**Kick-off: warehouse inventory scanning robot**

Our dealers' customers still count stock by hand. They want a self-driving robot that works the aisles, reads shelf labels and radio tags, and leads staff to an item. We build service robots in small series; plan for 150 a year. We have no injection moulding tools, and two fitters with hand tools do the final assembly.

- **Ground:** indoors, dry, hard floors, 1:12 ramps, bevelled sills of 12.7 mm. It travels at 1 m/s. It must hold on a ramp when power fails, and staff must be able to release it and push it away.
- **Size:** it passes 800 mm doorways and turns on the spot, so its plan stays within a 700 mm circle. Height up to 1,600 mm, mass up to 54 kg.
- **Reading:** labels 0.5 to 1.6 m above the floor on its left, with half a metre clear between robot and rack; tags on both sides.
- **People:** a touch screen in front for a standing user, none of it below 0.9 m; a rear display of at least 28 inches; staff cards to ISO 7810 ID-1; an emergency stop within standing reach.
- **Energy:** 25.6 V nominal, 112 W on average, eight hours' work. It recharges within eight hours on our present dock, which has two contacts 28 mm apart, 144 mm above the floor, and gives 7 A.
- **Contact:** if it touches someone, it stops before anything hard reaches them. It must notice drops in the floor and overhanging goods.
- **Stability:** a steady push on the screen of a fifth of the robot's weight must not tip it, whichever way it last moved.
- **Service:** a dealer changes the battery with hand tools and leaves displays and drives alone.

# The design

The screen has to be high and the foot small, so I begin with tipping and grip. My running weight is 597 N, about 61 kg, which is already over the target; I size everything for the real figure.

**Six wheels on a 620 mm foot**

To turn on the spot, two driven wheels sit on the centreline, 406 mm apart. A third support behind them would make a simple three-wheeler, but the mass lies nearly over the axle, so braking would pitch it onto its nose. I use four casters, one in each quadrant. Each 75 mm caster with 25 mm trail sweeps about 63 mm. Its swivel stands 226 mm from the centre, so the wheel reaches 289 mm, just inside the bumper hoop's 292 mm. The rear pair stands further from the axle, at 187 mm, against a push on the screen.

With six rigid wheels, a dip would leave the driven pair hanging. So each drive wheel rides on an arm that pivots 232 mm ahead of the axle and 67 mm above the floor. The low, distant pivot means that thrust changes a tyre's load by only 67/232 = 0.3 of itself. The spring acts 287 mm from the pivot. At 4.6 N/mm and 15 mm of compression it gives 69 N, or 69 × 287/232 = 85 N at the tyre. Wheel and arm add 45 N, so each tyre carries 130 N and the casters share 335 N. The arm swings ±2.6 degrees, about 10 mm at the wheel, between rubber buffers.

A 1:12 ramp asks 597/12 = 50 N, or 50 × 0.085/2 = 2.1 Nm a wheel. Pulling away at 0.5 m/s² with some rolling drag brings that to about 4 Nm. A gearmotor on the axle line would have only 94 mm between battery tray and tyre, too short for a 120 W motor with its gearbox. I choose outer-rotor hub motors of 5 Nm rated and 12 Nm peak, driving directly. At 135 rpm a 170 mm tyre does 1.2 m/s. A direct drive rolls freely without power, so a 4 Nm spring-applied brake sits on each arm and grips a square on the hub cover.

The axle is C45 steel, hollow for the leads, with 14 mm flats clamped in the arm. The tyre's 130 N acts 72 mm outboard: 9.4 Nm on a 350 mm³ section is 27 MPa. The arm is milled 20 mm aluminium. The offset twists it with 130 × 0.082 = 10.7 Nm, about 10 MPa in its 20 × 15.5 mm beam. Two bushes 12 mm apart take the same couple at 890 N each, or 9 MPa on 12 × 8 mm. With the arm fully up the spring raises the tyre's load to about 200 N, and these stresses by half, to about 42, 15 and 14 MPa. C45 yields above 300 MPa, 6061-T6 in shear at about 140, and such bushes carry about 140, so all three bear them easily. The hub turns on 6001 and 6003 bearings. The drum's bearing seat is turned in one chucking with the rotor seat, and the cover's with its spigot, which keeps the motor's 0.5 mm air gap even.

**Stopping within a finger's width**

Two hollow safety edges under a soft EPDM skin stand 12 mm proud of the foot. They trip after 3 mm and have 8 mm left. The brakes give 2 × 4/0.085 = 94 N, or 1.55 m/s². From 0.1 m/s, 40 ms of delay costs 4 mm and braking 3.2 mm: 7.2 mm in all. At 0.2 m/s it would need 21 mm. So lidar and depth cameras have to slow the robot to 0.1 m/s near people, and it never backs faster. Where the floor slopes by half a degree or more, a tilt sensor on the controller board, not in the model yet, has to lower both limits to 0.03 m/s.

The lidar sits 240 mm ahead of the axle behind a slit in the skirt, and sees about 240 degrees. One depth camera looks down ahead, one looks down astern, and a third looks up for overhanging goods. Six infrared sensors ring the wheels and watch for drops. A pressed edge or an open lead drops both drive relays and the brakes through plain logic, whatever the processor does; only to back off can it mute the pressed edge, for 2.2 s at most.

**A spine, with skins that come off**

I could let the shells carry the displays, but they have to come off for service and are cut up by seams and windows. A column does it instead: two 30 × 30 mm slotted aluminium posts from a 6 mm deck to 1,425 mm, tied by four crossbars. A welded frame would need a jig, and changing one module would mean new welding. Here spring pins in the posts set the carriers' heights, and slot nuts hold them. Pushing the screen with 120 N puts 120 × 0.94 = 113 Nm into the deck; the gussets' outermost M4 foot screws then see under 200 N each.

The 5 mm steel base plate carries casters, arms and a sunken tray. The 10 kg battery lies in it 72 mm above the floor, where its mass helps most.

The front glass is centred at 1,198 mm and leans back 15 degrees toward a standing reader's eyes. The 32 inch rear display is 416 mm wide against a 356 mm waist, so it gets its own housing. A single label camera at mid-height would have to look 43 degrees up and down, the very edge of a 90 degree lens. Two, at 820 and 1,280 mm, need 29 degrees. Tag antennas look out through the plastic on both sides.

At 150 a year, the large skins are vacuum-formed ABS, 3 mm thick. That asks for draft, large radii and splits where the former has to come out, hence front and rear skirts that part at the flanks. Small, awkward pieces such as bosses, surrounds and the card funnel are printed in PA12. Brackets and carriers are laser-cut and folded, with 2 mm inner radii. The bumper skin is pressed in halves. Motor kits, casters, battery, displays, sensors and switches are bought.

**Leads, assembly and service**

Motor and encoder leads leave through the hollow axle, are tied to the arm, loop upward and are tied again under the deck, so that the plugs feel none of the swing. Power and data climb the column in separate lanes on slotted combs.

The fitters build the base first: posts, sensors, complete drive units from below, bumper, casters, tray. The column is built on its deck and lowered onto the springs. Then come boards, carriers, head, torso, rear housing and display, and last the battery, service panel and skirts. Bearings, bushes, stators, their carriers and press nuts must come pressed in; whether hand tools do for the rest is to be tried on the first build. For a battery change, six screws free the rear skirt and four the service panel. The leads unplug, and the pack slides out backward by its handle.

**Against the brief**

- Plan and height: met as drawn, 620 mm for a 700 mm circle and 800 mm doorways, and 1,445 of 1,600 mm. The wider foot must stay within 700.
- Mass: missed, about 61 kg against 54. The brakes and the steel base plate are part of that, and I keep both. The wider foot below will add more: will the buyer allow it?
- Speed: met, 1.2 m/s against 1.
- 1:12 ramps: climbing met, about 4 Nm a wheel against 5 rated; holding met, 4 Nm a wheel against 2.1.
- Release and pushing: met while the battery has charge, the main switch is on and the stop button is not pressed, since the key lifts the brakes with its current. Missed with a flat battery or a blown main fuse: the wheels then stay locked. So the brakes need a hand release, worked by cable from a spring-return handle outside.
- Sills: to be tested. A square 12.7 mm edge would ask about 190 N of two casters, and at a friction of 0.6 the tyres grip with some 189 N forward, where thrust presses them down, but only 133 N backward, so the bevel is essential. Backward there is little grip to spare, so the steepest bevel it can take has to be worked out.
- Labels: the view covers 0.5 to 1.6 m; reading is to be tested, as are the tags.
- Screen: met, lowest glass at 1,010 mm against 900. Rear display: met, 32 inches against 28. Cards: met, a 55 × 2 mm mouth behind a funnel, for cards of 54 × 0.76 mm. Emergency stop: met, on top of the head at 1.44 m, within ISO 13850's 0.6 to 1.7 m.
- Eight hours: 25.6 × 40 = 1,024 Wh lasts 9.1 hours at 112 W. The average draw is to be tested: the electronics alone are rated at about 94 W and holding the brakes off takes up to 13 W, leaving 5 W of the 112 for driving and converter losses. That is too little, so the displays must dim when nobody is near. Up to 128 W the eight hours stand with a new battery.
- Dock: contacts met, 28 mm apart and 144 mm up, but 30 mm inside the bumper's edge, so the dock's reach must be checked. Charging met with the robot switched off: 40 Ah at 7 A takes 5.7 hours. With everything left running the electronics would take 94/25.6 = 3.7 A of the 7, and charging 12 hours. So on the dock the computer has to put displays, cameras and readers to sleep, 62 W in all, and wake them before the robot drives off. The other 32 W take 1.3 A and leave the battery 5.7 A, which fills it in 7 hours. Eight hours ask 40/8 = 5 A, so 0.7 A is to spare for what the sleepers still draw.
- Contact: on a level floor the sum gives 7.2 of 8 mm at 0.1 m/s, too close to call met until the brakes' torque and delay are measured. Down a 1:12 ramp only 94 - 50 = 44 N is left for braking, and from 0.1 m/s it would need at least 11 mm where the edges have 8, more if it gathers speed before the brakes bite. So the tilt sensor has to hold it to 0.03 m/s there, near people and whenever it backs. Rolling free for 40 ms then takes it 1.9 mm on and up to 0.03 + 0.04 × 50/61 = 0.063 m/s, and braking takes 2.7 mm more: 4.6 mm in all by calculation, to be tested once the sensor is in. At half a degree, where the sensor steps in, 0.1 m/s still stops in 7.7 mm by the same sum; if the brakes prove weaker or slower, that speed must come down. The edges feel only what meets the foot. Higher up the need is missed, since there only the cameras can see it, so head and rear housing need safety edges too. Those leave the glass of both screens bare, so safety-rated 3D cameras ahead and astern must drop the relays before anyone leans that close. From full speed it needs half a metre, and down the ramp over 1.2²/(2 × 44/61) = 1 m, so it relies on the sensors that slow it. A safety scanner must replace the lidar, without the pane that now covers the slit, and drop the relays itself when the robot is too fast near someone.
- Drops and overhanging goods: to be tested.
- Push on the screen: missed. After reversing, the rear casters touch 162 mm behind the axle: 597 × 0.162 = 97 Nm, or 81 N at the screen, and under 70 N once it leans far enough to lift the tyres. The brief asks 119 N. A 700 mm foot with the same layout would reach only about 97 N, so that foot also needs omni wheels in place of the rear casters, touching the floor at least 0.2 × 1,198 = 240 mm behind the centre of mass, plus what the lean takes. Sideways, some 35 N at 1,400 mm already lifts two casters, so the front casters and the drive wheels must stand further apart; how far, and whether omni wheels take the sills, has to be worked out.
- Battery change: met. The torso is less kind: its screws lie under the rear display, which has to come off first.

The model that follows doesn't yet have the wider foot with its omni wheels, the front casters and drive wheels set further apart, the brakes' hand release, the tilt sensor, the safety edges higher up, the safety-rated 3D cameras or the safety scanner. How the release cables follow the arms, and where edges, cameras and scanner fit, has still to be worked out. All of these changes hold up the robot's release, and the stopping distances must be worked out again for the new weight.

design.py (build123d, millimetres) builds the pieces and their assembly, and ends with product, the parts list, where each made piece names the folder of its shop programs. Its other words: bodies: what moves as one, the first standing still; joins: how the copies of a body hold; joints: a tree, each at 0 in the pose drawn; stops: copies that meet at the end of a range; rolls: how it runs on the floor; springs: their two ends; order: each copy with the way it comes from, and how far; show: about six seconds of the product at work; along: threaded on before the wire is fixed; yearly: how many are made in a year; spec: the ratings, loads, sizes and flows of such a product; drives: what moves each axis; harnesses: wires and cables with their ends, holds and runs, cut to length. Part 1 of 4:

FILE: design.py
"""Inventory scanning and guide robot: two sprung hub motors, four casters, a column with two displays, formed shells."""

import math
from bisect import bisect
from functools import cache
from itertools import accumulate

from build123d import *


# ---------------------------------------------------------------- skin
HEIGHT = 1445
WALL = 3
DRAFT = 1.5  # on the flanks
GLUE = 0.1
FOOT_R = 298
ROUND = math.sqrt(0.5)
# height, half width, depth ahead of the axle, depth behind it, fullness of the corners
SKIRT_ROWS = (
    (20, FOOT_R, FOOT_R, FOOT_R, ROUND),
    (180, FOOT_R, FOOT_R, FOOT_R, ROUND),
    (200, 297, 296, 296, ROUND),
    (222, 290, 285, 288, 0.709),
    (250, 272, 261, 268, 0.716),
    (285, 248, 227, 241, 0.732),
    (320, 228, 194, 217, 0.754),
    (360, 210, 164, 196, 0.782),
    (400, 198, 144, 182, 0.816),
    (445, 188, 133, 172, 0.848),
    (495, 182, 127, 167, 0.875),
    (550, 179, 125, 165, 0.893),
    (605, 178, 125, 165, 0.9),
    (720, 178, 125, 165, 0.9),
)
REAR_FULLNESS = 1.12
TORSO_ROWS = (
    (620, 178, 125, 0.9),
    (840, 178, 125, 0.9),
    (930, 178, 124, 0.9),
    (1060, 176, 120, 0.9),
    (1190, 172, 112, 0.9),
    (1300, 167, 103, 0.9),
    (1360, 163, 97, 0.9),
    (1390, 160, 93, 0.9),
    (1410, 156, 88, 0.9),
    (1460, 136, 70, 0.9),
)
SKIRT_Z = (70, 660)
TORSO_Z = (663, 1408)
SHOULDER_Y, SHOULDER_R = -32, 40  # the flank's top edge turns down here at the front, and is rounded at both ends
FRONT_Y = -125
BACK_Y = 105
SLOT_R, SLOT_AIM = 6, 9
SLIT = (161, 16, -16)  # height of its middle, width, its ends from a radius SLOT_AIM ahead of the axle
BAND = (115, 34, 17)
BAND_Z, LIDAR_WINDOW_Z, BAND_T, BAND_ARC = (92, 141), (144, 177), 2, 174
SEAM = 0.4  # the skirt parts at its flanks
GRILLE_Z, GRILLE_R = 398, 2.2
GRILLE = [(0, 0, 22), *((k * r * i, k * r * (1 - i), s) for r, s in ((27, 13), (44, 7)) for i in (0, 1) for k in (1, -1))]
VENT_Z, VENT_D, VENT_PITCH, VENTS = 720, 2.5, 10, (12, 7)  # a field of fine holes in each flank
# openings in the front and, for the service window, in the rear: x, z, width, height, corner radius
POCKET = (0, 533, 178, 114, 28)
WINDOW = (0, 622, 174, 34, 7)
POCKET_WINDOW, POCKET_WINDOW_T, POCKET_REBATE = (0, 496, 118, 32, 6), 2, 0.8  # in the pocket's back wall
CARD_SLOT = (-53, 822, 80, 11, 3)
CARD_ARCH = (3.5, 110)  # rise and radius of the slot's lower lip
MIC_SLOT = (73, 822, 26, 9, 3)
NOTCH = (0, 1231, 297, 600, 32)
SERVICE_WINDOW = (0, 144, 196, 56, 12)
FLANK_SCREW, FLANK_SEAT_X, FLANK_SEAT_D = (10, 1376), 161, 7
BUTTON_Z, RING_D, DISC_D = 725, 75, 53
DISC_T, WINDOW_T, RIB_T = 3, 4, 2
SEAM_RIB_Z, SEAM_RIB_W, SEAM_RIB_T = (185, 595), 16, 6
LEAN = 15
HEAD = Plane((0, -172, 1198), x_dir=(1, 0, 0), z_dir=(0, -math.cos(math.radians(LEAN)), math.sin(math.radians(LEAN))))
GLASS, PICTURE, DISPLAY_DEPTH = (234, 390), (210, 368), 34
BEZEL_W, BEZEL_DEPTH, BEZEL_CHIN, BEZEL_CORNER, BEZEL_EDGE, BROW_R = 284, 12, 220, 28, 7, 45
BEZEL_END = 34
BEZEL_WINDOW = (0, 0, GLASS[0] + 1.6, GLASS[1] + 1.6, 3.5)
HOOD_WINDOW = (0, 0, 238, 394, 3.5)
HOOD_DRAFT, HOOD_BACK, HOOD_HALF, HOOD_FOOT, CHIN_SLOPE, HOOD_CORNER, HOOD_EDGE = 1.5, -60, 146.5, 906, 25, 35, 4.5
HOOD_BOSSES = [(u, v) for u in (-127, 127) for v in (-150, 150)]
EAR_DEPTH = 28
TRIM_T, TRIM_DEPTHS, TRIM_END = 2, (19, 32), 32
STOP_Z, STOP_WELL = 1409, (64, 104)  # floor and diameters of the stop button's well in the crown
RELEASE_KEY, KEY_DEPTH = (-66, -28), 36  # the brake release in the crown
HOUSING_W, HOUSING_H, HOUSING_Z, HOUSING_CORNERS, HOUSING_EDGE = 462, 822, 1027, (104, 28), 10
HOUSING_DEPTH, HOUSING_DRAFT = 65, 3
REAR_SKIRT_TOP = HOUSING_Z - HOUSING_H / 2 - 5  # a hairline seam on each flank lets the rear skirt slide out under the housing
BUMPER_R, BUMPER_Z, BUMPER_IN = 310, (18, 68), 288

# ---------------------------------------------------------------- chassis
PLATE_R, PLATE_Z, PLATE_T = 285, 103, 5
PLATE_TOP = PLATE_Z + PLATE_T
HOOP_R, HOOP_T, HOOP_Z = 294, 2, (20, 66)
RING_R, RING_Z, RING_T, RING_CHAMFER = (249, 291.9), 62, 4, 0.3
SPACER_R, SPACER_ANGLES, REAR_SPACER = 267, (10, -10, 90, -90), (112, 253)
FRONT_SCREW_ANGLES, REAR_SCREW_ANGLES = (17, -17, 74, -74), (108, -108, 138, -138)
SHELL_FOOT_R, SHELL_FOOT_PITCH, SHELL_SCREW_Z = 269, 20, 122
CLIFF_ANGLES, CLIFF_PITCH, CLIFF_WINDOW, BEAM_WINDOW = (0, 64, -64, 128, -128, 180), 37, (26, 10, 2), (30, 16, 1.5)
EDGE_Z, EDGE_H, EDGE_TAIL, TAIL_WINDOW = 44, 28, 12, (22, 14, 3)  # the safety edge's middle and height; the angle at which its socket passes the hoop
# The casters stand as far out as they can swivel inside the hoop; the rear pair stands well back, against a push on the screen.
FRONT_CASTER, REAR_CASTER, CASTER_HOLES, CASTER_D, TRAIL = (163, -157), (127, 187), 46, 75, 25
BATTERY, BATTERY_Z = (165, 260, 160), 72
SHEET, BEND_R = 2, 2
TRAY_HALF, TRAY_LENGTH, FLANGE_X, TRAY_SCREW_X = 84.5, 240, 104, 97
TRAY_SCREWS = [(s * TRAY_SCREW_X, y) for s in (1, -1) for y in (-75, 75)]
STRAP_SCREWS = [(s * TRAY_SCREW_X, y) for s in (1, -1) for y in (22, 48)]
STRAP_Y, STRAP_W, PAD_T, PAD_SQUEEZE = 35, 50, 3, 1
GUIDE_T, GUIDE_PLAY = 1.5, 0.5
BATTERY_STOP_Y = BATTERY[1] / 2 + PAD_T - PAD_SQUEEZE
LIDAR_Y, LIDAR_PITCH, LIDAR_PLATE_T = -240, 40, 6
PANEL_Y, PANEL_Z, PANEL_HALF, PANEL_TIE = 250, SERVICE_WINDOW[1], 106, (52, 196)
PANEL_SCREWS = [(s * 98, y) for s in (1, -1) for y in (227, 239)]
SWITCH_X, FUSE_X, SOCKET_X, CONTACT_X, BLOCK_DEPTH = -78, 48, 78, 14, 26
PANEL_UNITS = [(x, PANEL_Z) for x in (FUSE_X, SOCKET_X)]
BLOCK_SCREWS = [(0, PANEL_Z + 16), (0, PANEL_Z - 16)]
WHEEL_WELL = [(104, -119, 5), (137, -119, 8), (152, -104, 8), (238, -104, 8), (238, 94, 8), (168, 94, 8), (168, 67, 8), (104, 67, 4)]
BUSHING_D, SMALL_BUSHING_D = 25, 16
NOSE_PASS, HORN_PASS, RING_PASS = (50, -215), (-132, 233), (-93, 256)
DECK, DECK_Z, DECK_T = [(-210, -165, 70), (210, -165, 70), (210, 195, 90), (-210, 195, 90)], 250, 6
DECK_TOP = DECK_Z + DECK_T
DECK_POSTS = [(x, y) for x in (102, -102) for y in (-132, 132)]
MOTOR_PASS, POWER_PASS, SENSOR_PASS = (150, -118), (150, 118), (78, -145)
DECK_BUSHINGS = [(s * x, y) for x, y in (MOTOR_PASS, POWER_PASS, SENSOR_PASS) for s in (1, -1)]
TIE_HOLE, TIE_BRIDGE = 7, 6
MOTOR_TIE_Y = -93  # ties under the deck hold the moving motor and encoder leads back from the wheel well's edge
DECK_TIES = {"lidar": (-84, -28), "left": (186, 92), "right": (-186, 92), "rear left": (160, 152), "rear right": (-160, 152), "left motor": (MOTOR_PASS[0], MOTOR_TIE_Y), "right motor": (-MOTOR_PASS[0], MOTOR_TIE_Y)}

# ---------------------------------------------------------------- drive and suspension
SIDES = (1, -1)  # left, right
TRACK, WHEEL_D, TYRE_W = 406, 170, 45
AXLE_Z = WHEEL_D / 2
# The pivot lies low and far ahead: a tyre's load changes by only 0.3 of its thrust.
ARM_X, ARM_W, PIVOT, SWING = 121, 20, (-232, 67), 2.6
PIN_D, BUSH_D, BUSH_FLANGE, FORK_GAP, FORK_W, FORK_L = 12, 14, 1, 22.3, 46, 26
FORK_SCREWS = [(x, y) for x in (17, -17) for y in (7.5, -7.5)]
AXLE_D, AXLE_FLATS, AXLE_BORE, AXLE_END = 16.94, 14, 10, -95
LEAD_SLOT = (-9.5, 11, 8)  # its middle along the axle, length, width
CAP_PITCH, CAP_T, CLAMP_GAP = 32, 10, 0.5
BEAM_Z, TAIL_Z, TAIL_END = (80.5, 96), (130, 142), 84
ARM_TIE = (26, 132)
# Each tyre carries 130 N, no more than it needs to climb a sill; the other 335 N hold the casters down. At 7 N/mm a tyre, the springs right the robot if it rocks.
SPRING_Y, SPRING_D, SPRING_WIRE, SPRING_FITTED, SPRING_FREE, SPRING_COILS = 55, 30, 3.2, 84, 99, 12
SEAT_T, LOWER_SEAT_THREAD, UPPER_SEAT_THREAD, STEM_HOLE = 3, 16, 9, 10.5
SPRING_Z = TAIL_Z[1] + SEAT_T
BUFFER_D, BUFFER_H, BUFFER_Y = 15, 8, 76
LOWER_SPIGOT, BUMP_GAP = 29, 12  # the lower seat rises 13 over the swing, the last 1 into the buffer
UPPER_SPIGOT = SPRING_FITTED + SEAT_T - LOWER_SPIGOT - BUMP_GAP - BUFFER_H
BRAKE_D, BRAKE_L, BRAKE_PITCH, BRAKE_THREAD, BRAKE_SQUARE, SQUARE_SPAN = 84, 36, 72, 12, 25, (-46, -34)
DRUM_D, ROTOR_D, ROTOR_BORE, STATOR_D, STATOR_BORE, HUB_PCD = 146, 130, 118, 117, 60, 138
COVER_FACE, DRUM_FLOOR, CARRIER_FACE = -17.5, 16, -2
RIM = TYRE_W / 2
HEAD_SCREWS, HEAD_THREAD, HUB_THREAD = [(9, 22), (-9, 22)], 7, 10

# ---------------------------------------------------------------- column and what it carries
PROFILE, POST_X, POST_Y, POST_TOP, CORE_D = 30, 90, 30, 1425, 6.8
POST_OUT, POST_BACK = POST_X + PROFILE / 2, POST_Y + PROFILE / 2
SLOT_HALF = [(14, 15), (4.1, 15), (4.1, 12.8), (8.25, 12.8), (8.25, 10), (4.25, 6)]  # 30 series, slot 8
PROFILE_OUTLINE = [(c * x - s * y, s * x + c * y) for c, s in ((1, 0), (0, 1), (-1, 0), (0, -1)) for x, y in SLOT_HALF + [(-x, y) for x, y in SLOT_HALF[::-1]]]
CROSSBAR_Z, CROSSBAR_L = (397, 692, 912, 1330), 2 * POST_X - PROFILE
GUSSET_T, GUSSET_HALF, GUSSET_Z, GUSSET_FEET = 3, 92, (290, 360), [(123, y) for y in (-82, -52, 52, 82)]
WASHER_T = 2
WEB_Y = -67
POCKET_FLOOR = WEB_Y - 6
COMB_Y, COMB_Z, LANE = POST_Y - PROFILE / 2, (365, 510, 655, 800, 945, 1120, 1295), 16
COMB_SCREWS = [(s * POST_X, z) for z in COMB_Z for s in SIDES]
SENSOR_CARRIER_Z, MODULE_CARRIER_Z, CRADLE_Z, ANTENNA_Z = (435, 585), (735, 875), (1225, 1300), (947, 1103)
BRACKET_Z, BRACKET_H, BRACKET_PITCH = (647, 1407), 36, 20
DATUM_D, DATUM_Z = 4, [*(sum(z) / 2 for z in (SENSOR_CARRIER_Z, MODULE_CARRIER_Z, CRADLE_Z)), *BRACKET_Z]
COMPUTER, COMPUTER_Z, COMPUTER_PLATE_T, COMPUTER_SCREW_Z = (190, 55, 120), 500, 3, (428, 572)
VESA_75, VESA_100 = 75, 100
SPEAKER_SCREWS = [(x, GRILLE_Z + z) for x in (35, -35) for z in (28, -28)]
READER_SCREWS = [(x, POCKET[1]) for x in (36, -36)]
DEPTH_CAMERA, CAMERA_TILT, CAMERA_SCREWS = (100, 24, 26), 25, [(22.5, 0), (-22.5, 0)]
WEDGE_SEAT = Pos(0, -20, 15) * Rot(90 + CAMERA_TILT, 0, 0)
WEDGE_T, WEDGE_FOOT, WEDGE_SCREW_X, REAR_WEDGE_Z = 4, 3, 57, 643
WEDGE_SCREWS = [[(s * WEDGE_SCREW_X, z) for s in SIDES] for z in (WINDOW[1], REAR_WEDGE_Z)]
UPWARD_SEAT = Pos(0, -42, 481) * Rot(90 - CAMERA_TILT, 0, 0)
PERCH_W, PERCH_SCREWS, UPWARD_OPENING = 64, [(s * 22, 453) for s in SIDES], (0, 492, 106, 32, 3)
CAMERA_PASS, REAR_WINDOW = (-85, 628), (0, 637, 160, 26, 4)
LINER_SCREWS = [(x, POCKET[1]) for x in (62, -62)]
FASCIA_SCREWS = [(x, 755) for x in (62, -62)]
CARD_READER, CARD_MOUTH, CARD_MOUTH_Y = (82, 94, 40), (55, 2, 0.5), -105  # the mouth takes an ISO 7810 ID-1 card
CARD_READER_SCREWS = [(CARD_SLOT[0] + x, CARD_SLOT[1] + z) for x in (28, -28) for z in (30, -30)]
MIC_SCREWS = [(MIC_SLOT[0] + x, MIC_SLOT[1] - 14) for x in (12, -12)]
TAG_READER, TAG_READER_AT = (84, 24, 50), (45, 868)
TAG_READER_SCREWS = [(TAG_READER_AT[0] + x, TAG_READER_AT[1]) for x in (32, -32)]
REAR_DISPLAY, REAR_PICTURE, PANE_ROOM = (416, 714), (392, 698), 1.5
DISPLAY_EAR_X, HOUSING_SCREW_X, FAN_X = 80, 35, -128
SHELF_CAMERA_X, SHELF_CAMERA_Z, SHELF_LENS_Y, SHELF_LENS_HOLE, MOUNT_Y, MOUNT_PITCH = 215.5, (820, 1280), 138, 16, 150, 48
PLUG_HOLE, LEAD_HOLE_X = (128, 650), 135
FAN, FAN_PITCH = 40, 32
FAN_SCREWS = [(FAN_X + k * FAN_PITCH / 2, z + k * FAN_PITCH / 2) for z in BRACKET_Z for k in (1, -1)]
CABLE_WINDOW = (0, 1060, 130, 70, 12)
COVER_BOSSES = [(s * x, z) for x, z in zip((190, 160), BRACKET_Z) for s in SIDES]
TORSO_LUGS, TORSO_LUG_IN = (760, 1240), 12
WAIST_SCREWS = [(s * 158, 640) for s in SIDES]
SKIRT_TOP_SCREWS, SKIRT_BACK_Y = [(s * 20, REAR_SKIRT_TOP - 14) for s in SIDES], SKIRT_ROWS[-1][3]
FLOOR_Y, COVER_Y = BACK_Y + WALL, BACK_Y + HOUSING_DEPTH - WALL

# ---------------------------------------------------------------- boards
BOARD_T, BOARD_LIFT, BOARD_INSET = 1.6, 8, 4.5
BOARD_Z = DECK_TOP + BOARD_LIFT
POWER_BOARD, POWER_AT = (196, 136), (0, 120)
CONTROLLER_BOARD, CONTROLLER_AT = (120, 84), (0, -108)
DRIVE_BOARD, DRIVE_AT = (68, 110), [(172, -30), (-172, -30)]
BUTTON_BOARD, BUTTON_BOARD_Y, BUTTON_PLUG = (84, 76), -113, (0, 16)
POWER_PLUGS = {"J1": (-88, 22), "J2": (76, 54), "J3": (72, 30), "J4": (-10, 30), "J5": (-70, -53), "J6": (24, -53), "J7": (-27, -55), "J8": (-54, -55), "J9": (-91, -44), "J10": (-88, -2), "J11": (91, -22), "J12": (88, -2), "J13": (-88, -24)}
CONTROL_NETS = "+5V GND ENABLE_A ENABLE_B BRAKE RELEASED DRV_SENSE MID_SENSE BAT_SENSE CHG_SENSE BUMP_R CLIFF_4 CLIFF_5 CLIFF_6 LOGIC_24V"
DRIVE_PLUGS = {"J1": (0, 48), "J2": (-2, -47), "J3": (29, 22), "J4": (-29, 14)}
CONTROLLER_PLUGS = {"J1": (-28, 35), "J2": (54, 12), "J3": (-54, 12), "J4": (0, -36), "J5": (34, -36), "J6": (-34, -36), "J7": (2, 36), "J8": (52, -14), "J9": (32, 2), "J10": (30, 35)}

# ---------------------------------------------------------------- turned profiles (radius, z)
AXLE_PROFILE = [(0, AXLE_END), (8, AXLE_END), (AXLE_D / 2, AXLE_END + 0.5), (AXLE_D / 2, -29), (8.494, -28), (8.494, COVER_FACE), (11, COVER_FACE), (11, CARRIER_FACE), (10.025, CARRIER_FACE), (10.025, 13), (9.6, 14), (8, 14), (8, DRUM_FLOOR), (5.994, DRUM_FLOOR), (5.994, 23.5), (5.5, 24), (0, 24)]  # the standing inner rings slide on, 17 g6 and 12 g6; the carrier's seat is knurled
CARRIER_PROFILE = [(10, -1.3), (10.7, CARRIER_FACE), (29.5, CARRIER_FACE), (30.04, -1), (30.04, 10), (32, 10), (32, 12.5), (31.5, 13), (10.5, 13), (10, 12.5)]
DRUM_PROFILE = [(0, 25.5), (12, 25.5), (12, 24.15), (13.99, 24.15), (13.99, 16.5), (14.5, DRUM_FLOOR), (61, DRUM_FLOOR), (61, 12), (ROTOR_D / 2, 12), (ROTOR_D / 2, -21.7), (65.5, -RIM), (72.5, -RIM), (DRUM_D / 2, -21.5), (DRUM_D / 2, 21.5), (72, RIM), (32, RIM), (22, 29), (0, 29)]  # seat 28 N7, with 0.15 of end float
COVER_PROFILE = [(9.5, SQUARE_SPAN[0]), (12, SQUARE_SPAN[0]), (16, -44), (16, -32), (22, -32), (32, -26.5), (75.5, -26.5), (76, -26), (76, -RIM), (64.97, -RIM), (64.97, -18), (64.5, COVER_FACE), (18.97, COVER_FACE), (18.97, -16.3), (18.67, -16), (17.9, -16), (17.49, -16.4), (17.49, -27.5), (15, -27.5), (15, -28.5), (9.5, -28.5)]  # seat 35 N7, with the encoder ring's pilot round its mouth
SEAL_GROOVE = (127.6, -21, -19)  # diameter, from, to
PIN_PROFILE = [(0, -27), (5.5, -27), (5.98, -26.3), (5.98, 23), (8, 23), (8, 25.5), (7.5, 26), (0, 26)]
CLIP_GROOVE = (9, -24.35, -23.2)  # DIN 6799 size 9
LOWER_SEAT_PROFILE = [(0, 0), (15.5, 0), (16, 0.5), (16, SEAT_T), (11.3, SEAT_T), (11.3, 6), (8, 12), (8, LOWER_SPIGOT - 0.5), (7.5, LOWER_SPIGOT), (0, LOWER_SPIGOT)]
UPPER_SEAT_PROFILE = [(0, -UPPER_SPIGOT), (7.5, -UPPER_SPIGOT), (8, 0.5 - UPPER_SPIGOT), (8, -10), (11.3, -4), (11.3, 0), (16, 0), (16, 3.5), (15.5, 4), (5, 4), (5, 39), (4, 40), (0, 40)]
CONTACT_PROFILE = [(0, -40), (1.9, -40), (2.5, -39.4), (2.5, -22), (4, -22), (4, 0), (9, 0), (9, 3), (8, 4), (0, 4)]
LIGHT_RING_PROFILE = [(24, -5.2), (40, -5.2), (40, -3.5), (RING_D / 2, -3.5), (RING_D / 2, 0), (37, 0.5), (DISC_D / 2, 0.5), (DISC_D / 2, -2.6), (24, -2.6)]

# ---------------------------------------------------------------- standard parts
PITCH = {3: 0.5, 4: 0.7, 5: 0.8, 6: 1, 8: 1.25, 10: 1.5, 16: 1, 22: 1}
CAP_HEAD = {3: 5.5, 4: 7, 5: 8.5, 6: 10, 8: 13}  # ISO 4762
BUTTON_HEAD = {3: 5.7, 4: 7.6, 5: 9.5, 6: 10.5, 8: 14}  # ISO 7380
CLINCH = {3: (4.2, 6.3, 1.5), 4: (5.4, 7.9, 2), 5: (6.4, 8.7, 2), 6: (8.7, 11, 4)}  # shank, body, height
# width, height and depth of a socket's mouth; diameter and depth of a round one
MOUTH = {"USB-A": (12.5, 5.1, 12), "USB-B": (8.5, 7.8, 9), "USB-C": (8.4, 2.6, 6.5), "HDMI": (14, 4.6, 9), "RJ45": (11.9, 6.9, 13), "XT60": (14.2, 6.8, 8), "pluggable 5.08 2": (10.4, 8.4, 8), "Micro-Fit 2x1": (7.1, 4.1, 6), "JST XH 2": (7.5, 5.9, 5), "JST XH 4": (12.5, 5.9, 5), "JST XH 6": (17.5, 5.9, 5), "JST PH 2": (6, 4.7, 4.5), "JST PH 3": (8, 4.7, 4.5), "jack": (3.6, 14), "barrel": (5.6, 9.5), "SMA": (6.4, 4)}
CUT, KEEP = Mode.SUBTRACT, Mode.INTERSECT


# ================================================================ helpers
def tan(degrees):
    return math.tan(math.radians(degrees))


def around(radius, angle):
    """A point on the foot, at an angle from straight ahead."""
    return radius * math.sin(math.radians(angle)), -radius * math.cos(math.radians(angle))


def corners(width, height=None, at=(0, 0)):
    return [(at[0] + i * width / 2, at[1] + k * (height or width) / 2) for k in (-1, 1) for i in (1, -1)]


def board_holes(size, at=(0, 0)):
    """Four corner screws, and two more in the middle of a long board."""
    width, height = (s - 2 * BOARD_INSET for s in size)
    return corners(width, height, at) + [(at[0], at[1] + k * height / 2) for k in (-1, 1) if width > 150]


def facing(y):
    """A sketch plane with x to the right and z up; it extrudes toward the front."""
    return Plane.XZ.offset(-y)


def block(x, y, z, mode=Mode.ADD):
    """A box between three pairs of limits; a single number is a centred size."""
    spans = [sorted(v) if isinstance(v, tuple) else (-v / 2, v / 2) for v in (x, y, z)]
    with Locations(tuple((a + b) / 2 for a, b in spans)):
        Box(*(b - a for a, b in spans), mode=mode)


def boss(d, points, start, end, axis="Z", mode=Mode.ADD):
    """Cylinders along an axis, at points given in the two other coordinates."""
    k = "XYZ".index(axis)
    with Locations(*[(*p[:k], (start + end) / 2, *p[k:]) for p in points]):
        Cylinder(d / 2, abs(end - start), rotation=((0, 90, 0), (90, 0, 0), (0, 0, 0))[k], mode=mode)


def holes(d, points, start, end, axis="Z"):
    boss(d, points, start, end, axis, CUT)


def tapped(thread, points, face, depth):
    """Blind threads along z from a face, drilled three pitches deeper."""
    holes(thread, points, face, face + depth)
    holes(thread - PITCH[thread], points, face, face + depth + math.copysign(3 * PITCH[thread], depth))


def opening(size, front, back, grow=0.0, mode=CUT):
    """A rounded rectangle (x, z, width, height, radius) run along y."""
    x, z, width, height, radius = size
    with BuildSketch(facing(back)) as sketch:
        with Locations((x, z)):
            RectangleRounded(width + 2 * grow, height + 2 * grow, radius + grow)
    extrude(sketch.sketch, back - front, mode=mode)


def turned(profile, mode=Mode.ADD):
    with BuildSketch(Plane.XZ) as sketch:
        Polygon(*profile, align=None)
    revolve(sketch.sketch, Axis.Z, mode=mode)


def outline(points):
    """A flat face through corners (u, v) or (u, v, radius)."""
    with BuildSketch() as sketch:
        Polygon(*[p[:2] for p in points], align=None)
        for u, v, radius in (p for p in points if len(p) > 2):
            fillet(sketch.vertices().sort_by_distance((u, v, 0))[0], radius)
    return sketch.sketch


def folded(path, thickness=SHEET, radius=BEND_R):
    """The section of a sheet with square bends: path is one of its faces, and the metal lies to the left."""
    points = [Vector(*p) for p in path]
    ways = [(b - a).normalized() for a, b in zip(points, points[1:])]
    left = [Vector(-w.Y, w.X) * thickness for w in ways]
    near, far = [path[0]], [tuple(points[0] + left[0])[:2]]
    for k in range(1, len(ways)):
        inside = ways[k - 1].cross(ways[k]).Z < 0
        near.append((*path[k], radius + thickness * (not inside)))
        far.append((*tuple(points[k] + left[k - 1] + left[k])[:2], radius + thickness * inside))
    return outline([*near, path[-1], tuple(points[-1] + left[-1])[:2], *far[::-1]])


MIDDLE = [(0, 0)]
CASTERS = [(s * x, y) for x, y in (FRONT_CASTER, REAR_CASTER) for s in SIDES]
CASTER_SCREWS = [p for at in CASTERS for p in corners(CASTER_HOLES, at=at)]
SPACERS = [around(SPACER_R, a) for a in SPACER_ANGLES] + [(s * REAR_SPACER[0], REAR_SPACER[1]) for s in SIDES]
SHELL_FEET = [tuple(Vector(s * SHELL_FOOT_PITCH / 2, -SHELL_FOOT_R).rotate(Axis.Z, a))[:2] for a in FRONT_SCREW_ANGLES + REAR_SCREW_ANGLES for s in SIDES]
FORK_FEET = [(s * ARM_X + x, PIVOT[0] + y) for s in SIDES for x, y in FORK_SCREWS]
LIDAR_SCREWS = [(s * LIDAR_PITCH / 2, LIDAR_Y) for s in SIDES]
# Six cliff sensors ring the wheels: at the nose, outboard of each caster's sweep, and at the tail, where the sensor hangs under the battery's way out.
CLIFF_Z = (RING_Z + RING_T, *[PLATE_TOP] * 4, RING_Z - BOARD_LIFT - 2)
CLIFF_SPOTS = [Rot(0, 0, a) * Pos(0, -SPACER_R) for a in CLIFF_ANGLES]
CLIFFS = [spot * Pos(0, 0, z) for spot, z in zip(CLIFF_SPOTS, CLIFF_Z)]
CLIFF_EARS = [(s * CLIFF_PITCH / 2, 0) for s in SIDES]
CLIFF_SCREWS = [tuple((spot * Pos(*ear)).position)[:2] for spot in CLIFF_SPOTS for ear in CLIFF_EARS]
GUSSET_SCREWS = [(s * x, POST_Y + y) for s in SIDES for x, y in GUSSET_FEET]
BOARD_SCREWS = [p for size, at in ((POWER_BOARD, POWER_AT), (CONTROLLER_BOARD, CONTROLLER_AT), *((DRIVE_BOARD, at) for at in DRIVE_AT)) for p in board_holes(size, at)]
HUB_SCREWS = [around(HUB_PCD / 2, a) for a in (8, *range(60, 360, 60))]  # one is out of step: cover and encoder ring fit the drum one way only
BRAKE_SCREWS = [(s * BRAKE_PITCH / 2, AXLE_Z) for s in SIDES]


# ================================================================ the body's surface
def even(rows, step=20):
    """Rows at even heights, on curves that pass through the given ones and never overshoot them."""
    rates = [[(v - u) / (b[0] - a[0]) for u, v in zip(a, b)] for a, b in zip(rows, rows[1:])]
    slopes = [rates[0], *([2 * p * q / (p + q) if p * q > 0 else 0 for p, q in zip(a, b)] for a, b in zip(rates, rates[1:])), rates[-1]]
    out = []
    for z in range(rows[0][0], rows[-1][0] + 1, step):
        k = max(i for i in range(len(rows) - 1) if rows[i][0] <= z)
        h = rows[k + 1][0] - rows[k][0]
        t = (z - rows[k][0]) / h
        out.append([(1 + 2 * t) * (1 - t) ** 2 * a + t * (1 - t) ** 2 * h * p + t * t * (3 - 2 * t) * b + t * t * (t - 1) * h * q for a, b, p, q in zip(rows[k], rows[k + 1], slopes[k], slopes[k + 1])])
    return out


def girth(z, half, depth, full, run, side, spans=14):
    """Points at even steps round one half of the body: two conics, which run on straight past the axle."""
    weight, lean = (2 * full - 1) / (2 - 2 * full), tan(DRAFT) * min(1, 10 * (full - ROUND))
    a, b, c = Vector(0, side * depth, z), Vector(half - depth * lean, side * depth, z), Vector(half, 0, z)
    fine = [(a * (1 - t) ** 2 + b * (2 * weight * t * (1 - t)) + c * t * t) / (1 + 2 * (weight - 1) * t * (1 - t)) for t in (k / 120 for k in range(121))]
    fine.append(Vector(half + run * tan(DRAFT), -side * run, z))
    way = [0, *accumulate((q - p).length for p, q in zip(fine, fine[1:]))]
    spots = [(bisect(way, s := way[-1] * k / spans) - 1, s) for k in range(1, spans)]
    right = [*(fine[i] + (fine[i + 1] - fine[i]) * ((s - way[i]) / (way[i + 1] - way[i])) for i, s in spots), fine[-1]]
    return [*(Vector(-p.X, p.Y, p.Z) for p in right[::-1]), a, *right]


@cache
def hull(shell, wall=0.0):
    """The solid under the "front" or "rear" skirt or the "torso"; with a wall, the room inside it."""
    rows, run, side = {"front": ([(*r[:3], r[4]) for r in SKIRT_ROWS], 20, -1), "rear": ([(*r[:2], r[3], ROUND + REAR_FULLNESS * (r[4] - ROUND)) for r in SKIRT_ROWS], 20, 1), "torso": (TORSO_ROWS, BACK_Y + 20, -1)}[shell]
    net = [girth(*row, run, side) for row in even(rows)]
    along = lambda points, k: points[min(k + 1, len(points) - 1)] - points[max(k - 1, 0)]
    sections = []
    for i, ring in enumerate(net):
        normals = [along(ring, k).cross(along([r[k] for r in net], i)).normalized() * side for k in range(len(ring))]
        points = [p + Vector(n.X, n.Y) * (wall / (n.X**2 + n.Y**2)) for p, n in zip(ring, normals)]
        sections.append(Wire([Edge.make_spline(points, parameters=list(range(len(points)))), Edge.make_line(points[-1], points[0])]))
    return Solid.make_loft(sections)


def head_point(v, depth):
    """y and z of a point that lies v up the screen and so deep behind it."""
    return tuple(HEAD.from_local_coords((0, v, -depth)))[1:]


def brow(depth):
    """The corner, with its radius, at which the leaning face turns into the top."""
    y, z = head_point(0, depth)
    return y + (HEIGHT - depth - z) * tan(LEAN), HEIGHT - depth, BROW_R - depth


def head_side(depth):
    low = head_point(-400, depth)
    return Plane.YZ * outline([low, (BACK_Y, low[1]), (BACK_Y, HEIGHT - depth), brow(depth)])


def hood_half(y):
    return HOOD_HALF + (y - HOOD_BACK) * tan(HOOD_DRAFT)


@cache
def hood_body(wall, edge=HOOD_EDGE, past=20):
    """The wedge behind the bezel, run on past its trim line."""
    with BuildPart() as body:
        for y in (HOOD_BACK + past, -240):
            with BuildSketch(facing(y)):
                with Locations((0, HOOD_FOOT + (HOOD_BACK - y) * tan(CHIN_SLOPE) + wall / math.cos(math.radians(CHIN_SLOPE)))):
                    RectangleRounded(2 * (hood_half(y) - wall), 700, HOOD_CORNER + hood_half(y) - HOOD_HALF - wall, align=(Align.CENTER, Align.MIN))
        loft(ruled=True)
        extrude(head_side(BEZEL_DEPTH + wall), 200, both=True, mode=KEEP)
        skin = [f for f in body.faces() if abs(f.center().X) < 1 and f.center().Z > HEAD.origin.Z - 50]
        fillet([e for f in skin for e in f.edges() if abs(e.center().X) > 1 or e.center().Z < HEAD.origin.Z], edge - wall)
    return body.part


@cache
def bezel_body(wall, depth=45):
    """The bezel's solid in the screen's own frame, run on past its trim line."""
    with BuildPart() as body:
        for z in (-depth, 2):
            grow = (-z - BEZEL_DEPTH) * tan(DRAFT) - wall
            with BuildSketch(Plane.XY.offset(z)):
                with Locations((0, -BEZEL_CHIN - grow)):
                    RectangleRounded(BEZEL_W + 2 * grow, 700, BEZEL_CORNER + grow, align=(Align.CENTER, Align.MIN))
        loft(ruled=True)
        extrude(HEAD.location.inverse() * head_side(wall), 200, both=True, mode=KEEP)
        skin = [f for f in body.faces() if abs(f.center().X) < 1 and f.normal_at().Z > 0.2]
        fillet([e for f in skin for e in f.edges() if abs(e.center().X) > 1 or e.center().Y < 0], BEZEL_EDGE - wall)
    return body.part


def housing_outline(grow):
    x, low, high = HOUSING_W / 2 + grow, HOUSING_Z - HOUSING_H / 2 - grow, HOUSING_Z + HOUSING_H / 2 + grow
    top, bottom = (r + grow for r in HOUSING_CORNERS)
    return outline([(-x, low, bottom), (x, low, bottom), (x, high, top), (-x, high, top)])


@cache
def housing_body(wall, past=0):
    with BuildPart() as body:
        loft([facing(BACK_Y + d) * housing_outline(d * tan(HOUSING_DRAFT) - wall) for d in (wall, HOUSING_DEPTH + past)], ruled=True)
        fillet(body.edges().group_by(Axis.Y)[0], HOUSING_EDGE - wall)
    return body.part


def torso_flank(z):
    """x of the torso's inner face at its rear edge."""
    return next(row[1] for row in even(TORSO_ROWS) if abs(row[0] - z) < 1) + BACK_Y * tan(DRAFT) - WALL


TORSO_SCREWS = [(s * round(torso_flank(z) - TORSO_LUG_IN - GLUE, 2), z) for z in TORSO_LUGS for s in SIDES]
HOUSING_SCREWS = [(s * HOUSING_SCREW_X, z) for z in BRACKET_Z for s in SIDES]
DISPLAY_SCREWS = [(s * DISPLAY_EAR_X, z) for z in BRACKET_Z for s in SIDES]
MOUNT_POSTS = [(0, s * MOUNT_PITCH / 2) for s in SIDES]
SHELF_CAMERA_SCREWS = [(SHELF_CAMERA_X, z + dz) for z in SHELF_CAMERA_Z for _, dz in MOUNT_POSTS]
HOUSING_HOLES = {3.4: FAN_SCREWS + WEDGE_SCREWS[1], 4.5: HOUSING_SCREWS + TORSO_SCREWS + WAIST_SCREWS, 5.5: DISPLAY_SCREWS, 16: FASCIA_SCREWS, 24: [(LEAD_HOLE_X, z) for z in SHELF_CAMERA_Z], 32: [PLUG_HOLE], 36: [(FAN_X, z) for z in BRACKET_Z]}


# ================================================================ shells
def make_skirt_front():
    with BuildPart() as shell:
        add(hull("front"))
        block(700, (-400, -SEAM / 2), SKIRT_Z, KEEP)
        add(hull("front", WALL), mode=CUT)
        with BuildSketch(facing(0)):
            for x, z, width, height, radius in (POCKET, WINDOW, *((x, GRILLE_Z + z, s, s, GRILLE_R) for x, z, s in GRILLE)):
                with Locations((x, z)):
                    RectangleRounded(width, height, radius)
        extrude(amount=FOOT_R, mode=CUT)
        for s in SIDES:
            with BuildSketch(Plane.YZ.rotated((0, 0, -s * SLOT_AIM))):
                for z, width, end in (SLIT, BAND):
                    with Locations((end, z)):
                        RectangleRounded(2 * FOOT_R, width, SLOT_R, align=(Align.MAX, Align.CENTER))
            extrude(amount=s * BUMPER_R, mode=CUT)
    return shell.part


def make_skirt_rear():
    with BuildPart() as shell:
        add(hull("rear"))
        block(700, (SEAM / 2, 400), (SKIRT_Z[0], REAR_SKIRT_TOP), KEEP)
        add(hull("rear", WALL), mode=CUT)
        opening(SERVICE_WINDOW, 200, BUMPER_R)
        holes(4.8, SKIRT_TOP_SCREWS, BACK_Y, FOOT_R, "Y")
        with Locations(*[Rot(0, 0, a) for a in REAR_SCREW_ANGLES]):
            holes(4.8, [(0, SHELL_SCREW_Z)], -PLATE_R, -BUMPER_R, "Y")
    return shell.part


def make_left_waist_panel():
    """Fills the flank between rear skirt and torso. Its tongues back both skirts, and its web passes a push to the housing bracket."""
    (x, z), low, high, tongue = WAIST_SCREWS[0], REAR_SKIRT_TOP + SEAM, SKIRT_Z[1], 9
    with BuildPart() as backing:
        block((x - 10, 200), (-tongue, BACK_Y - 25), (low - tongue, high - 3))
        add(hull("rear", WALL + 0.7), mode=KEEP)
        add(hull("rear", 2 * WALL + 0.7), mode=CUT)
    with BuildPart() as panel:
        block((x - 10, 200), (SEAM / 2, BACK_Y), (low, high))
        add(hull("rear", WALL + 1.5), mode=CUT)
        block((x - 6, 200), (BACK_Y - 16, BACK_Y), (z - 10, z + 10))
        extrude(Pos(0, 0, BRACKET_Z[0]) * outline([(POST_OUT + SHEET + 0.3, 60), (POST_OUT + SHEET + 0.3, 40), (x + 10, 2), (200, 2), (200, 70)]), 2, both=True)
        add(hull("rear"), mode=KEEP)
        add(backing.part)
        holes(5, [(x, z)], BACK_Y - 11, BACK_Y, "Y")
    return panel.part


def make_right_waist_panel():
    left = make_left_waist_panel()
    with BuildPart() as panel:
        mirror(left, Plane.YZ)
    return panel.part


def make_seam_rib():
    """Bonded into the edge of the front skirt; the rear skirt's edge lies on its other half."""
    flank = lambda wall: Plane.XZ.location.inverse() * hull("front", wall).intersect(Plane.XZ).faces()[0]
    with BuildPart() as rib:
        with BuildSketch():
            with Locations((0, SEAM_RIB_Z[0])):
                Rectangle(FOOT_R, SEAM_RIB_Z[1] - SEAM_RIB_Z[0], align=Align.MIN)
            add(flank(WALL + 0.15), mode=KEEP)
            add(flank(WALL + SEAM_RIB_W), mode=CUT)
        extrude(amount=SEAM_RIB_T)
    return rib.part


def card_slot(grow=0.0):
    (x, z, width, height, radius), (rise, arch) = CARD_SLOT, CARD_ARCH
    with BuildSketch() as slot:
        with Locations((x, z)):
            RectangleRounded(width + 2 * grow, height + 2 * grow, radius + grow)
        with Locations((x, z - height / 2 + rise - arch)):
            Circle(arch - grow, mode=CUT)
    return slot.sketch


def torso_side():
    (low, high), back, drop = TORSO_Z, BACK_Y - 0.3, 120
    return outline([(SHOULDER_Y - drop, low), (back, low), (back, high, SHOULDER_R), (SHOULDER_Y, high, SHOULDER_R), (SHOULDER_Y - drop, high - drop)])


def make_torso():
    with BuildPart() as shell:
        add(hull("torso"))
        extrude(Plane.YZ * torso_side(), 250, both=True, mode=KEEP)
        add(hull("torso", WALL), mode=CUT)
        with BuildSketch(facing(0)):
            for x, z, width, height, radius in (NOTCH, MIC_SLOT):
                with Locations((x, z)):
                    RectangleRounded(width, height, radius)
            with Locations((0, BUTTON_Z)):
                Circle(RING_D / 2 + 0.2)
        extrude(amount=200, mode=CUT)
        extrude(facing(0) * card_slot(), 200, mode=CUT)
        holes(3.2, [FLANK_SCREW], -200, 200, "X")
        for s in SIDES:
            holes(FLANK_SEAT_D, [FLANK_SCREW], s * FLANK_SEAT_X, s * 200, "X")
        with Locations(Plane.YZ * Pos(0, VENT_Z)), GridLocations(VENT_PITCH, VENT_PITCH, *VENTS):
            Cylinder(VENT_D / 2, 400, mode=CUT)
    return shell.part


def make_hood():
    with BuildPart() as wedge:
        add(hood_body(0))
        split(bisect_by=facing(HOOD_BACK))
        add(hood_body(WALL), mode=CUT)
        with BuildSketch(HEAD):
            RectangleRounded(*HOOD_WINDOW[2:])
        extrude(amount=-20, mode=CUT)
    return wedge.part


def make_bezel():
    """In the screen's frame: a shallow tray whose upper end curls over the hood."""
    with BuildPart() as tray:
        add(bezel_body(0))
        split(bisect_by=Plane.XY.offset(-BEZEL_END))
        add(bezel_body(WALL), mode=CUT)
        extrude(HEAD.location.inverse() * head_side(BEZEL_DEPTH - GLUE), 200, both=True, mode=CUT)
        with BuildSketch():
            RectangleRounded(*BEZEL_WINDOW[2:])
        extrude(amount=2 * WALL, both=True, mode=CUT)
    return tray.part


def make_crown():
    """Closes the top between hood and rear housing; its ledges lie over the torso's rim. The stop button faces up in its well, with the brake release beside it."""
    top, ledge, back, skin, tongue = HEIGHT - BEZEL_DEPTH, TORSO_Z[1] + 0.7, BACK_Y - 0.5, 2, 8
    plan = lambda grow, y0, y1: [(s * (hood_half(y) + grow), y) for s, y in ((-1, y0), (1, y0), (1, y1), (-1, y1))]
    y, z = FLANK_SCREW
    with BuildPart() as tabs:
        for s in SIDES:
            block((s * (HOOD_HALF - 3), s * (HOOD_HALF + 1)), (y - 8, y + 8), (z - 6, top - 1))
            boss(8, [FLANK_SCREW], s * HOOD_HALF, s * FLANK_SEAT_X, "X")
        add(hull("torso", WALL + GLUE), mode=KEEP)
    with BuildPart() as crown:
        with BuildSketch(Plane.XY.offset(ledge)):
            Polygon(*plan(0, HOOD_BACK + GLUE, back), align=None)
        extrude(amount=top - ledge)
        fillet([e for e in crown.edges().group_by(Axis.Z)[-1] if abs(e.center().X) > 1], HOOD_EDGE)
        with BuildSketch(Plane.XY.offset(ledge)):
            Polygon(*plan(7, HOOD_BACK + GLUE, back), align=None)
        extrude(amount=skin)
        block(2 * HOOD_HALF - 12, (HOOD_BACK - tongue, HOOD_BACK + 1), (top - WALL - GLUE - skin, top - WALL - GLUE))
        with BuildSketch(Plane.XY.offset(ledge)):
            Polygon(*plan(-skin, HOOD_BACK + skin, back + 1), align=None)
        extrude(amount=top - skin - ledge, mode=CUT)
        block(2 * HOOD_HALF - 12, (HOOD_BACK, HOOD_BACK + 3), (ledge, top - 8), CUT)
        for s in SIDES:  # ribs that pass a push on the top to the column
            block((s * (POST_X + 10), s * (POST_X + 12)), (HOOD_BACK + 1, back - 5), (POST_TOP + 0.3, top - 1))
            for width, low in ((2 * POST_X + 22, POST_TOP + 0.3), (CROSSBAR_L - 4, STOP_Z - WALL)):
                block(width, (POST_Y + s * 11, POST_Y + s * 15), (low, top - 1))
        add(tabs.part)
        with BuildSketch(Plane.XY.offset(ledge)):  # aprons behind the torso's rounded shoulders
            Polygon(*plan(0, HOOD_BACK + GLUE, back), align=None)
            Polygon(*plan(-skin, HOOD_BACK - 1, back + 1), align=None, mode=CUT)
        extrude(amount=-SHOULDER_R)
        holes(2.3, [FLANK_SCREW], -200, 200, "X")
        boss(36, [RELEASE_KEY], top - WALL, top)
        holes(22.3, [RELEASE_KEY], top - WALL, top)
        for wall, mode in ((WALL, Mode.ADD), (0, CUT)):
            with Locations((0, POST_Y, (STOP_Z - wall + top) / 2)):
                Cone(*(d / 2 + wall for d in STOP_WELL), top - STOP_Z + wall, mode=mode)
        holes(22.3, [(0, POST_Y)], STOP_Z - WALL, STOP_Z)  # IEC 60947-5-1 mounting hole
    return crown.part


def make_trim_strip():
    outer, inner = TRIM_DEPTHS
    with BuildPart() as strip:
        extrude(outline([head_point(-185, outer), head_point(-185, outer + 5), head_point(-90, inner), brow(inner), (TRIM_END - 11, HEIGHT - inner, 3), (TRIM_END - 8, HEIGHT - inner - 2), (TRIM_END, HEIGHT - inner - 2), (TRIM_END - 9, HEIGHT - outer, 5), brow(outer)]), TRIM_T, dir=(0, 0, 1))
    return strip.part


def make_rear_housing():
    with BuildPart() as tub:
        add(housing_body(0))
        add(housing_body(WALL, 10), mode=CUT)
        opening(CABLE_WINDOW, BACK_Y - 1, FLOOR_Y + 1)
        for d, points in HOUSING_HOLES.items():
            holes(d, points, BACK_Y - 1, FLOOR_Y + 0.5, "Y")
        holes(SHELF_LENS_HOLE, [(SHELF_LENS_Y, z) for z in SHELF_CAMERA_Z], SHELF_CAMERA_X, HOUSING_W, "X")
    return tub.part


def make_rear_cover():
    with BuildPart() as cover:
        with BuildSketch():
            add(housing_outline((HOUSING_DEPTH - WALL) * tan(HOUSING_DRAFT) - WALL - 1.5))
            with Locations((0, HOUSING_Z)):
                RectangleRounded(REAR_PICTURE[0] + 2, REAR_PICTURE[1] + 2, 3, mode=CUT)
            with Locations(*[(FAN_X, z) for z in BRACKET_Z]), GridLocations(8, 0, 6, 1):
                SlotOverall(34, 4, rotation=90, mode=CUT)
            with Locations(REAR_WINDOW[:2]):
                RectangleRounded(*REAR_WINDOW[2:], mode=CUT)
        extrude(amount=WALL)
        holes(4.5, COVER_BOSSES, 0, WALL)
    return cover.part


def make_waist_rib():
    """The dark line of the main seam: it keeps the torso's lower edge in shape."""
    half, depth, full = TORSO_ROWS[0][1:]
    with BuildPart() as rib:
        with BuildSketch():
            with BuildLine():
                edges = [Spline(*girth(0, half - inset, depth - inset, full, BACK_Y - 0.5, -1)) for inset in (0.8, 20)]
                for end in (0, 1):
                    Line(edges[0] @ end, edges[1] @ end)
            make_face()
        extrude(amount=RIB_T)
    return rib.part


def foot_strip(low, high, screws=()):
    outer = FOOT_R - WALL - GLUE
    with BuildPart() as band:
        with BuildSketch(Plane.XZ.rotated((0, 0, -90 - BAND_ARC / 2))):
            with Locations((outer, 0)):
                Rectangle(BAND_T, high - low, align=(Align.MAX, Align.MIN))
        revolve(axis=Axis.Z, revolution_arc=BAND_ARC)
        for angle in screws:
            with Locations(Rot(0, 0, angle)):
                holes(4.8, [(0, SHELL_SCREW_Z - low)], -PLATE_R, -BUMPER_R, "Y")
    return band.part


def make_foot_band():
    return foot_strip(*BAND_Z, FRONT_SCREW_ANGLES)


def make_lidar_window():
    return foot_strip(*LIDAR_WINDOW_Z)


def bumper_section():
    low, high = BUMPER_Z
    return outline([(BUMPER_IN, low), (BUMPER_R, low, 12), (BUMPER_R, high, 8), (BUMPER_IN, high)])


def make_bumper():
    """Half a ring: a soft skin over the safety edge. Its lips are bonded over both rims of the hoop."""
    low, high = HOOP_Z
    inner, mouth = BUMPER_R - 2.5, BUMPER_IN - 1
    with BuildPart() as bumper:
        with BuildSketch(Plane.XZ):
            add(bumper_section())
            add(outline([(mouth, low), (inner, low, 9.5), (inner, high, 5.5), (mouth, high)]), mode=CUT)
        revolve(axis=Axis.Z, revolution_arc=180)
    return bumper.part

def make_pocket_liner():
    """The scanning pocket and the camera window's seat, on one flange behind the skirt."""
    skin, seat = 2, FRONT_Y + 5.6
    with BuildPart() as flange:
        opening((0, 557, 198, 182, 16), -140, -100, mode=Mode.ADD)
        add(hull("front", WALL + GLUE + skin), mode=CUT)
        opening(WINDOW, -140, seat + skin, 4, Mode.ADD)
        add(hull("front", WALL + GLUE), mode=KEEP)
    with BuildPart() as liner:
        opening(POCKET, -140, POCKET_FLOOR + skin, -0.4, Mode.ADD)
        add(hull("front"), mode=KEEP)
        add(flange.part)
        boss(12, LINER_SCREWS, POCKET_FLOOR, WEB_Y, "Y")
        opening(POCKET, -140, POCKET_FLOOR, -0.4 - skin)
        opening((0, POCKET[1], 54, 34, 5), POCKET_FLOOR - 1, WEB_Y)
        opening(POCKET_WINDOW, POCKET_FLOOR, POCKET_FLOOR + POCKET_REBATE, 0.3)
        opening(POCKET_WINDOW, POCKET_FLOOR, WEB_Y, -4)
        opening(WINDOW, -140, seat, 0.2)
        opening(WINDOW, -140, seat + 5, -5)
        holes(4.8, LINER_SCREWS, POCKET_FLOOR, WEB_Y, "Y")
    return liner.part


def make_camera_window():
    with BuildPart() as pane:
        with BuildSketch():
            RectangleRounded(WINDOW[2] - 0.8, WINDOW[3] - 0.8, WINDOW[4] - 0.4)
        extrude(amount=WINDOW_T)
    return pane.part


def make_pocket_window():
    with BuildPart() as pane:
        with BuildSketch():
            RectangleRounded(*POCKET_WINDOW[2:])
        extrude(amount=POCKET_WINDOW_T)
    return pane.part


def make_fascia():
    """Bonded inside the torso: the lips of both slots, the funnel that leads a card into its reader, and posts for the button board and the carrier."""
    back = FRONT_Y + 7.5
    posts = board_holes(BUTTON_BOARD, (0, BUTTON_Z))
    with BuildPart() as flange:
        opening((-4, CARD_SLOT[1], 196, 30, 6), -140, back, mode=Mode.ADD)
        opening((0, 748, 142, 134, 8), -140, back, mode=Mode.ADD)
        opening((0, 788, 100, 30, 8), -140, back)
        add(hull("torso", WALL + GLUE), mode=KEEP)
    with BuildPart() as fascia:
        extrude(facing(back) * card_slot(-0.3), 20)
        opening(CARD_SLOT, back, CARD_MOUTH_Y, mode=Mode.ADD)
        opening(MIC_SLOT, -140, back, -0.3, Mode.ADD)
        add(hull("torso"), mode=KEEP)
        add(flange.part)
        boss(11, FASCIA_SCREWS, back, WEB_Y, "Y")
        boss(7, posts, back, BUTTON_BOARD_Y, "Y")
        opening(MIC_SLOT, -140, back, -2.5)
        for y, lift, size in ((FRONT_Y, CARD_ARCH[0] / 2, (CARD_SLOT[2] - 5, 5, 0.5)), (CARD_MOUTH_Y, 0, CARD_MOUTH)):
            with BuildSketch(facing(y)):
                with Locations((CARD_SLOT[0], CARD_SLOT[1] + lift)):
                    RectangleRounded(*size)
        loft(ruled=True, mode=CUT)
        holes(82, [(0, BUTTON_Z)], -140, back, "Y")
        holes(5, FASCIA_SCREWS, WEB_Y - 11, WEB_Y, "Y")
        holes(2.3, posts, BUTTON_BOARD_Y - 7.2, BUTTON_BOARD_Y, "Y")
    return fascia.part


def make_light_ring():
    with BuildPart() as ring:
        turned(LIGHT_RING_PROFILE)
    return ring.part


def make_touch_disc():
    with BuildPart() as disc:
        boss(DISC_D - 0.3, MIDDLE, 0, DISC_T)
    return disc.part


def make_housing_lug():
    """Bonded under the rear housing; the top of the rear skirt is screwed to it."""
    (x, z), face = SKIRT_TOP_SCREWS[0], SKIRT_BACK_Y - WALL - GLUE
    with BuildPart() as lug:
        extrude(Plane.YZ * outline([(face, z - 8), (face, z + 25), (face - 42, z + 25), (face - 42, z + 14), (face - 14, z - 8)]), x + 8, both=True)
        add(housing_body(-GLUE), mode=CUT)
        block(2 * x - 16, (face - 50, face - 4), (z - 10, z + 13), CUT)
        holes(5, SKIRT_TOP_SCREWS, face - 11, face, "Y")
    return lug.part


def make_torso_lug():
    length = 30
    with BuildPart() as lug:
        extrude(outline([(-6, 0), (-6, -13), (TORSO_LUG_IN - 4, -length), (TORSO_LUG_IN - length * tan(DRAFT), -length), (TORSO_LUG_IN, 0)]), 10, both=True)
        holes(5, MIDDLE, -11, 0, "Y")
    return lug.part


def make_hood_boss():
    height = EAR_DEPTH - BEZEL_DEPTH - WALL - GLUE
    with BuildPart() as post:
        block(14, 36, (-height, 2.5 - height))
        boss(11, MIDDLE, -height, 0)
        holes(5, MIDDLE, -10, 0)
    return post.part


def make_cover_boss():
    height = COVER_Y - FLOOR_Y - GLUE
    with BuildPart() as post:
        turned([(0, -height), (11, -height), (11, 2.5 - height), (5.5, 8 - height), (5.5, 0), (0, 0)])
        holes(5, MIDDLE, -11, 0)
    return post.part


def make_camera_mount():
    """Bonded in the rear housing beside the display; a shelf camera hangs between its posts."""
    with BuildPart() as mount:
        block((-24, 5.5), (FLOOR_Y + GLUE, FLOOR_Y + 2.5), MOUNT_PITCH + 20)
        for _, z in MOUNT_POSTS:
            block(11, (FLOOR_Y + 2, MOUNT_Y), (z - 5.5, z + 5.5))
        holes(5, MOUNT_POSTS, MOUNT_Y - 11, MOUNT_Y, "Y")
    return mount.part


def make_camera_wedge():
    """Tips a depth camera down, so that it sees the floor from about 0.35 m beyond the bumper."""
    width, height, _ = DEPTH_CAMERA
    low, high = (tuple((WEDGE_SEAT * Pos(0, s * height / 2)).position)[1:] for s in (-1, 1))
    with BuildPart() as wedge:
        extrude(Plane.YZ * outline([(0, -7), (0, high[1] - 4), high, low, (-WEDGE_FOOT, -7)]), width / 2, both=True)
        with Locations(WEDGE_SEAT):
            block(width - 2 * WEDGE_T, 100, (-40, -WEDGE_T), CUT)
            block(width - 2 * WEDGE_T, (-height, -height / 2), (-WEDGE_T, 0), CUT)  # the seat ends square between the cheeks
            holes(3.4, CAMERA_SCREWS, -WEDGE_T, 0)
        for s in SIDES:
            block((s * width / 2, s * (WEDGE_SCREW_X + 6)), (-WEDGE_FOOT, 0), 14)
        holes(3.4, [(s * WEDGE_SCREW_X, 0) for s in SIDES], -WEDGE_FOOT, 0, "Y")
    return wedge.part


def make_camera_perch():
    """Tips a depth camera up behind the pocket, so that it sees the robot's whole height from 0.45 m beyond the bumper."""
    web, z, half = WEB_Y + SHEET, PERCH_SCREWS[0][1], DEPTH_CAMERA[1] / 2
    seat = [tuple((UPWARD_SEAT * Pos(0, v, w)).position)[1:] for v, w in ((-half, -WEDGE_T), (half, -WEDGE_T), (half, 0), (-half, 0))]
    with BuildPart() as perch:
        extrude(Plane.YZ * outline([(web, z - 7), (web + 15, z - 7), *seat, (web + 10, z + 7), (web, z + 7)]), PERCH_W / 2, both=True)
        with Locations(UPWARD_SEAT):
            holes(3.4, CAMERA_SCREWS, -WEDGE_T, 0)
        holes(5, PERCH_SCREWS, web, web + 10, "Y")
    return perch.part


# ================================================================ chassis
def tie_bridges(points, start, end, axis="Z"):
    holes(TIE_HOLE, [(x + s * (TIE_BRIDGE + TIE_HOLE) / 2, y) for x, y in points for s in SIDES], start, end, axis)


def make_base_plate():
    with BuildPart() as plate:
        with BuildSketch():
            Circle(PLATE_R)
            with Locations((0, -138)):
                RectangleRounded(2 * TRAY_HALF + 9, 460, 5, align=(Align.CENTER, Align.MIN), mode=CUT)
            for s in SIDES:  # wheel and arm
                add(outline([(s * x, y, r) for x, y, r in WHEEL_WELL][::s]), mode=CUT)
            with Locations(*CLIFF_SPOTS[1:-1]):
                RectangleRounded(*CLIFF_WINDOW, mode=CUT)
        extrude(amount=PLATE_T)
        holes(CLINCH[6][0], CASTER_SCREWS, 0, PLATE_T)
        holes(6.6, DECK_POSTS, 0, PLATE_T)
        holes(5.5, SPACERS + FORK_FEET, 0, PLATE_T)
        holes(4, SHELL_FEET + TRAY_SCREWS + STRAP_SCREWS + PANEL_SCREWS + [(s * ARM_X, BUFFER_Y) for s in SIDES], 0, PLATE_T)
        holes(3.4, LIDAR_SCREWS, 0, PLATE_T)
        holes(BUSHING_D, [NOSE_PASS], 0, PLATE_T)
        holes(SMALL_BUSHING_D, [HORN_PASS], 0, PLATE_T)
        holes(3, CLIFF_SCREWS[2:-2], 0, PLATE_T)
    return plate.part
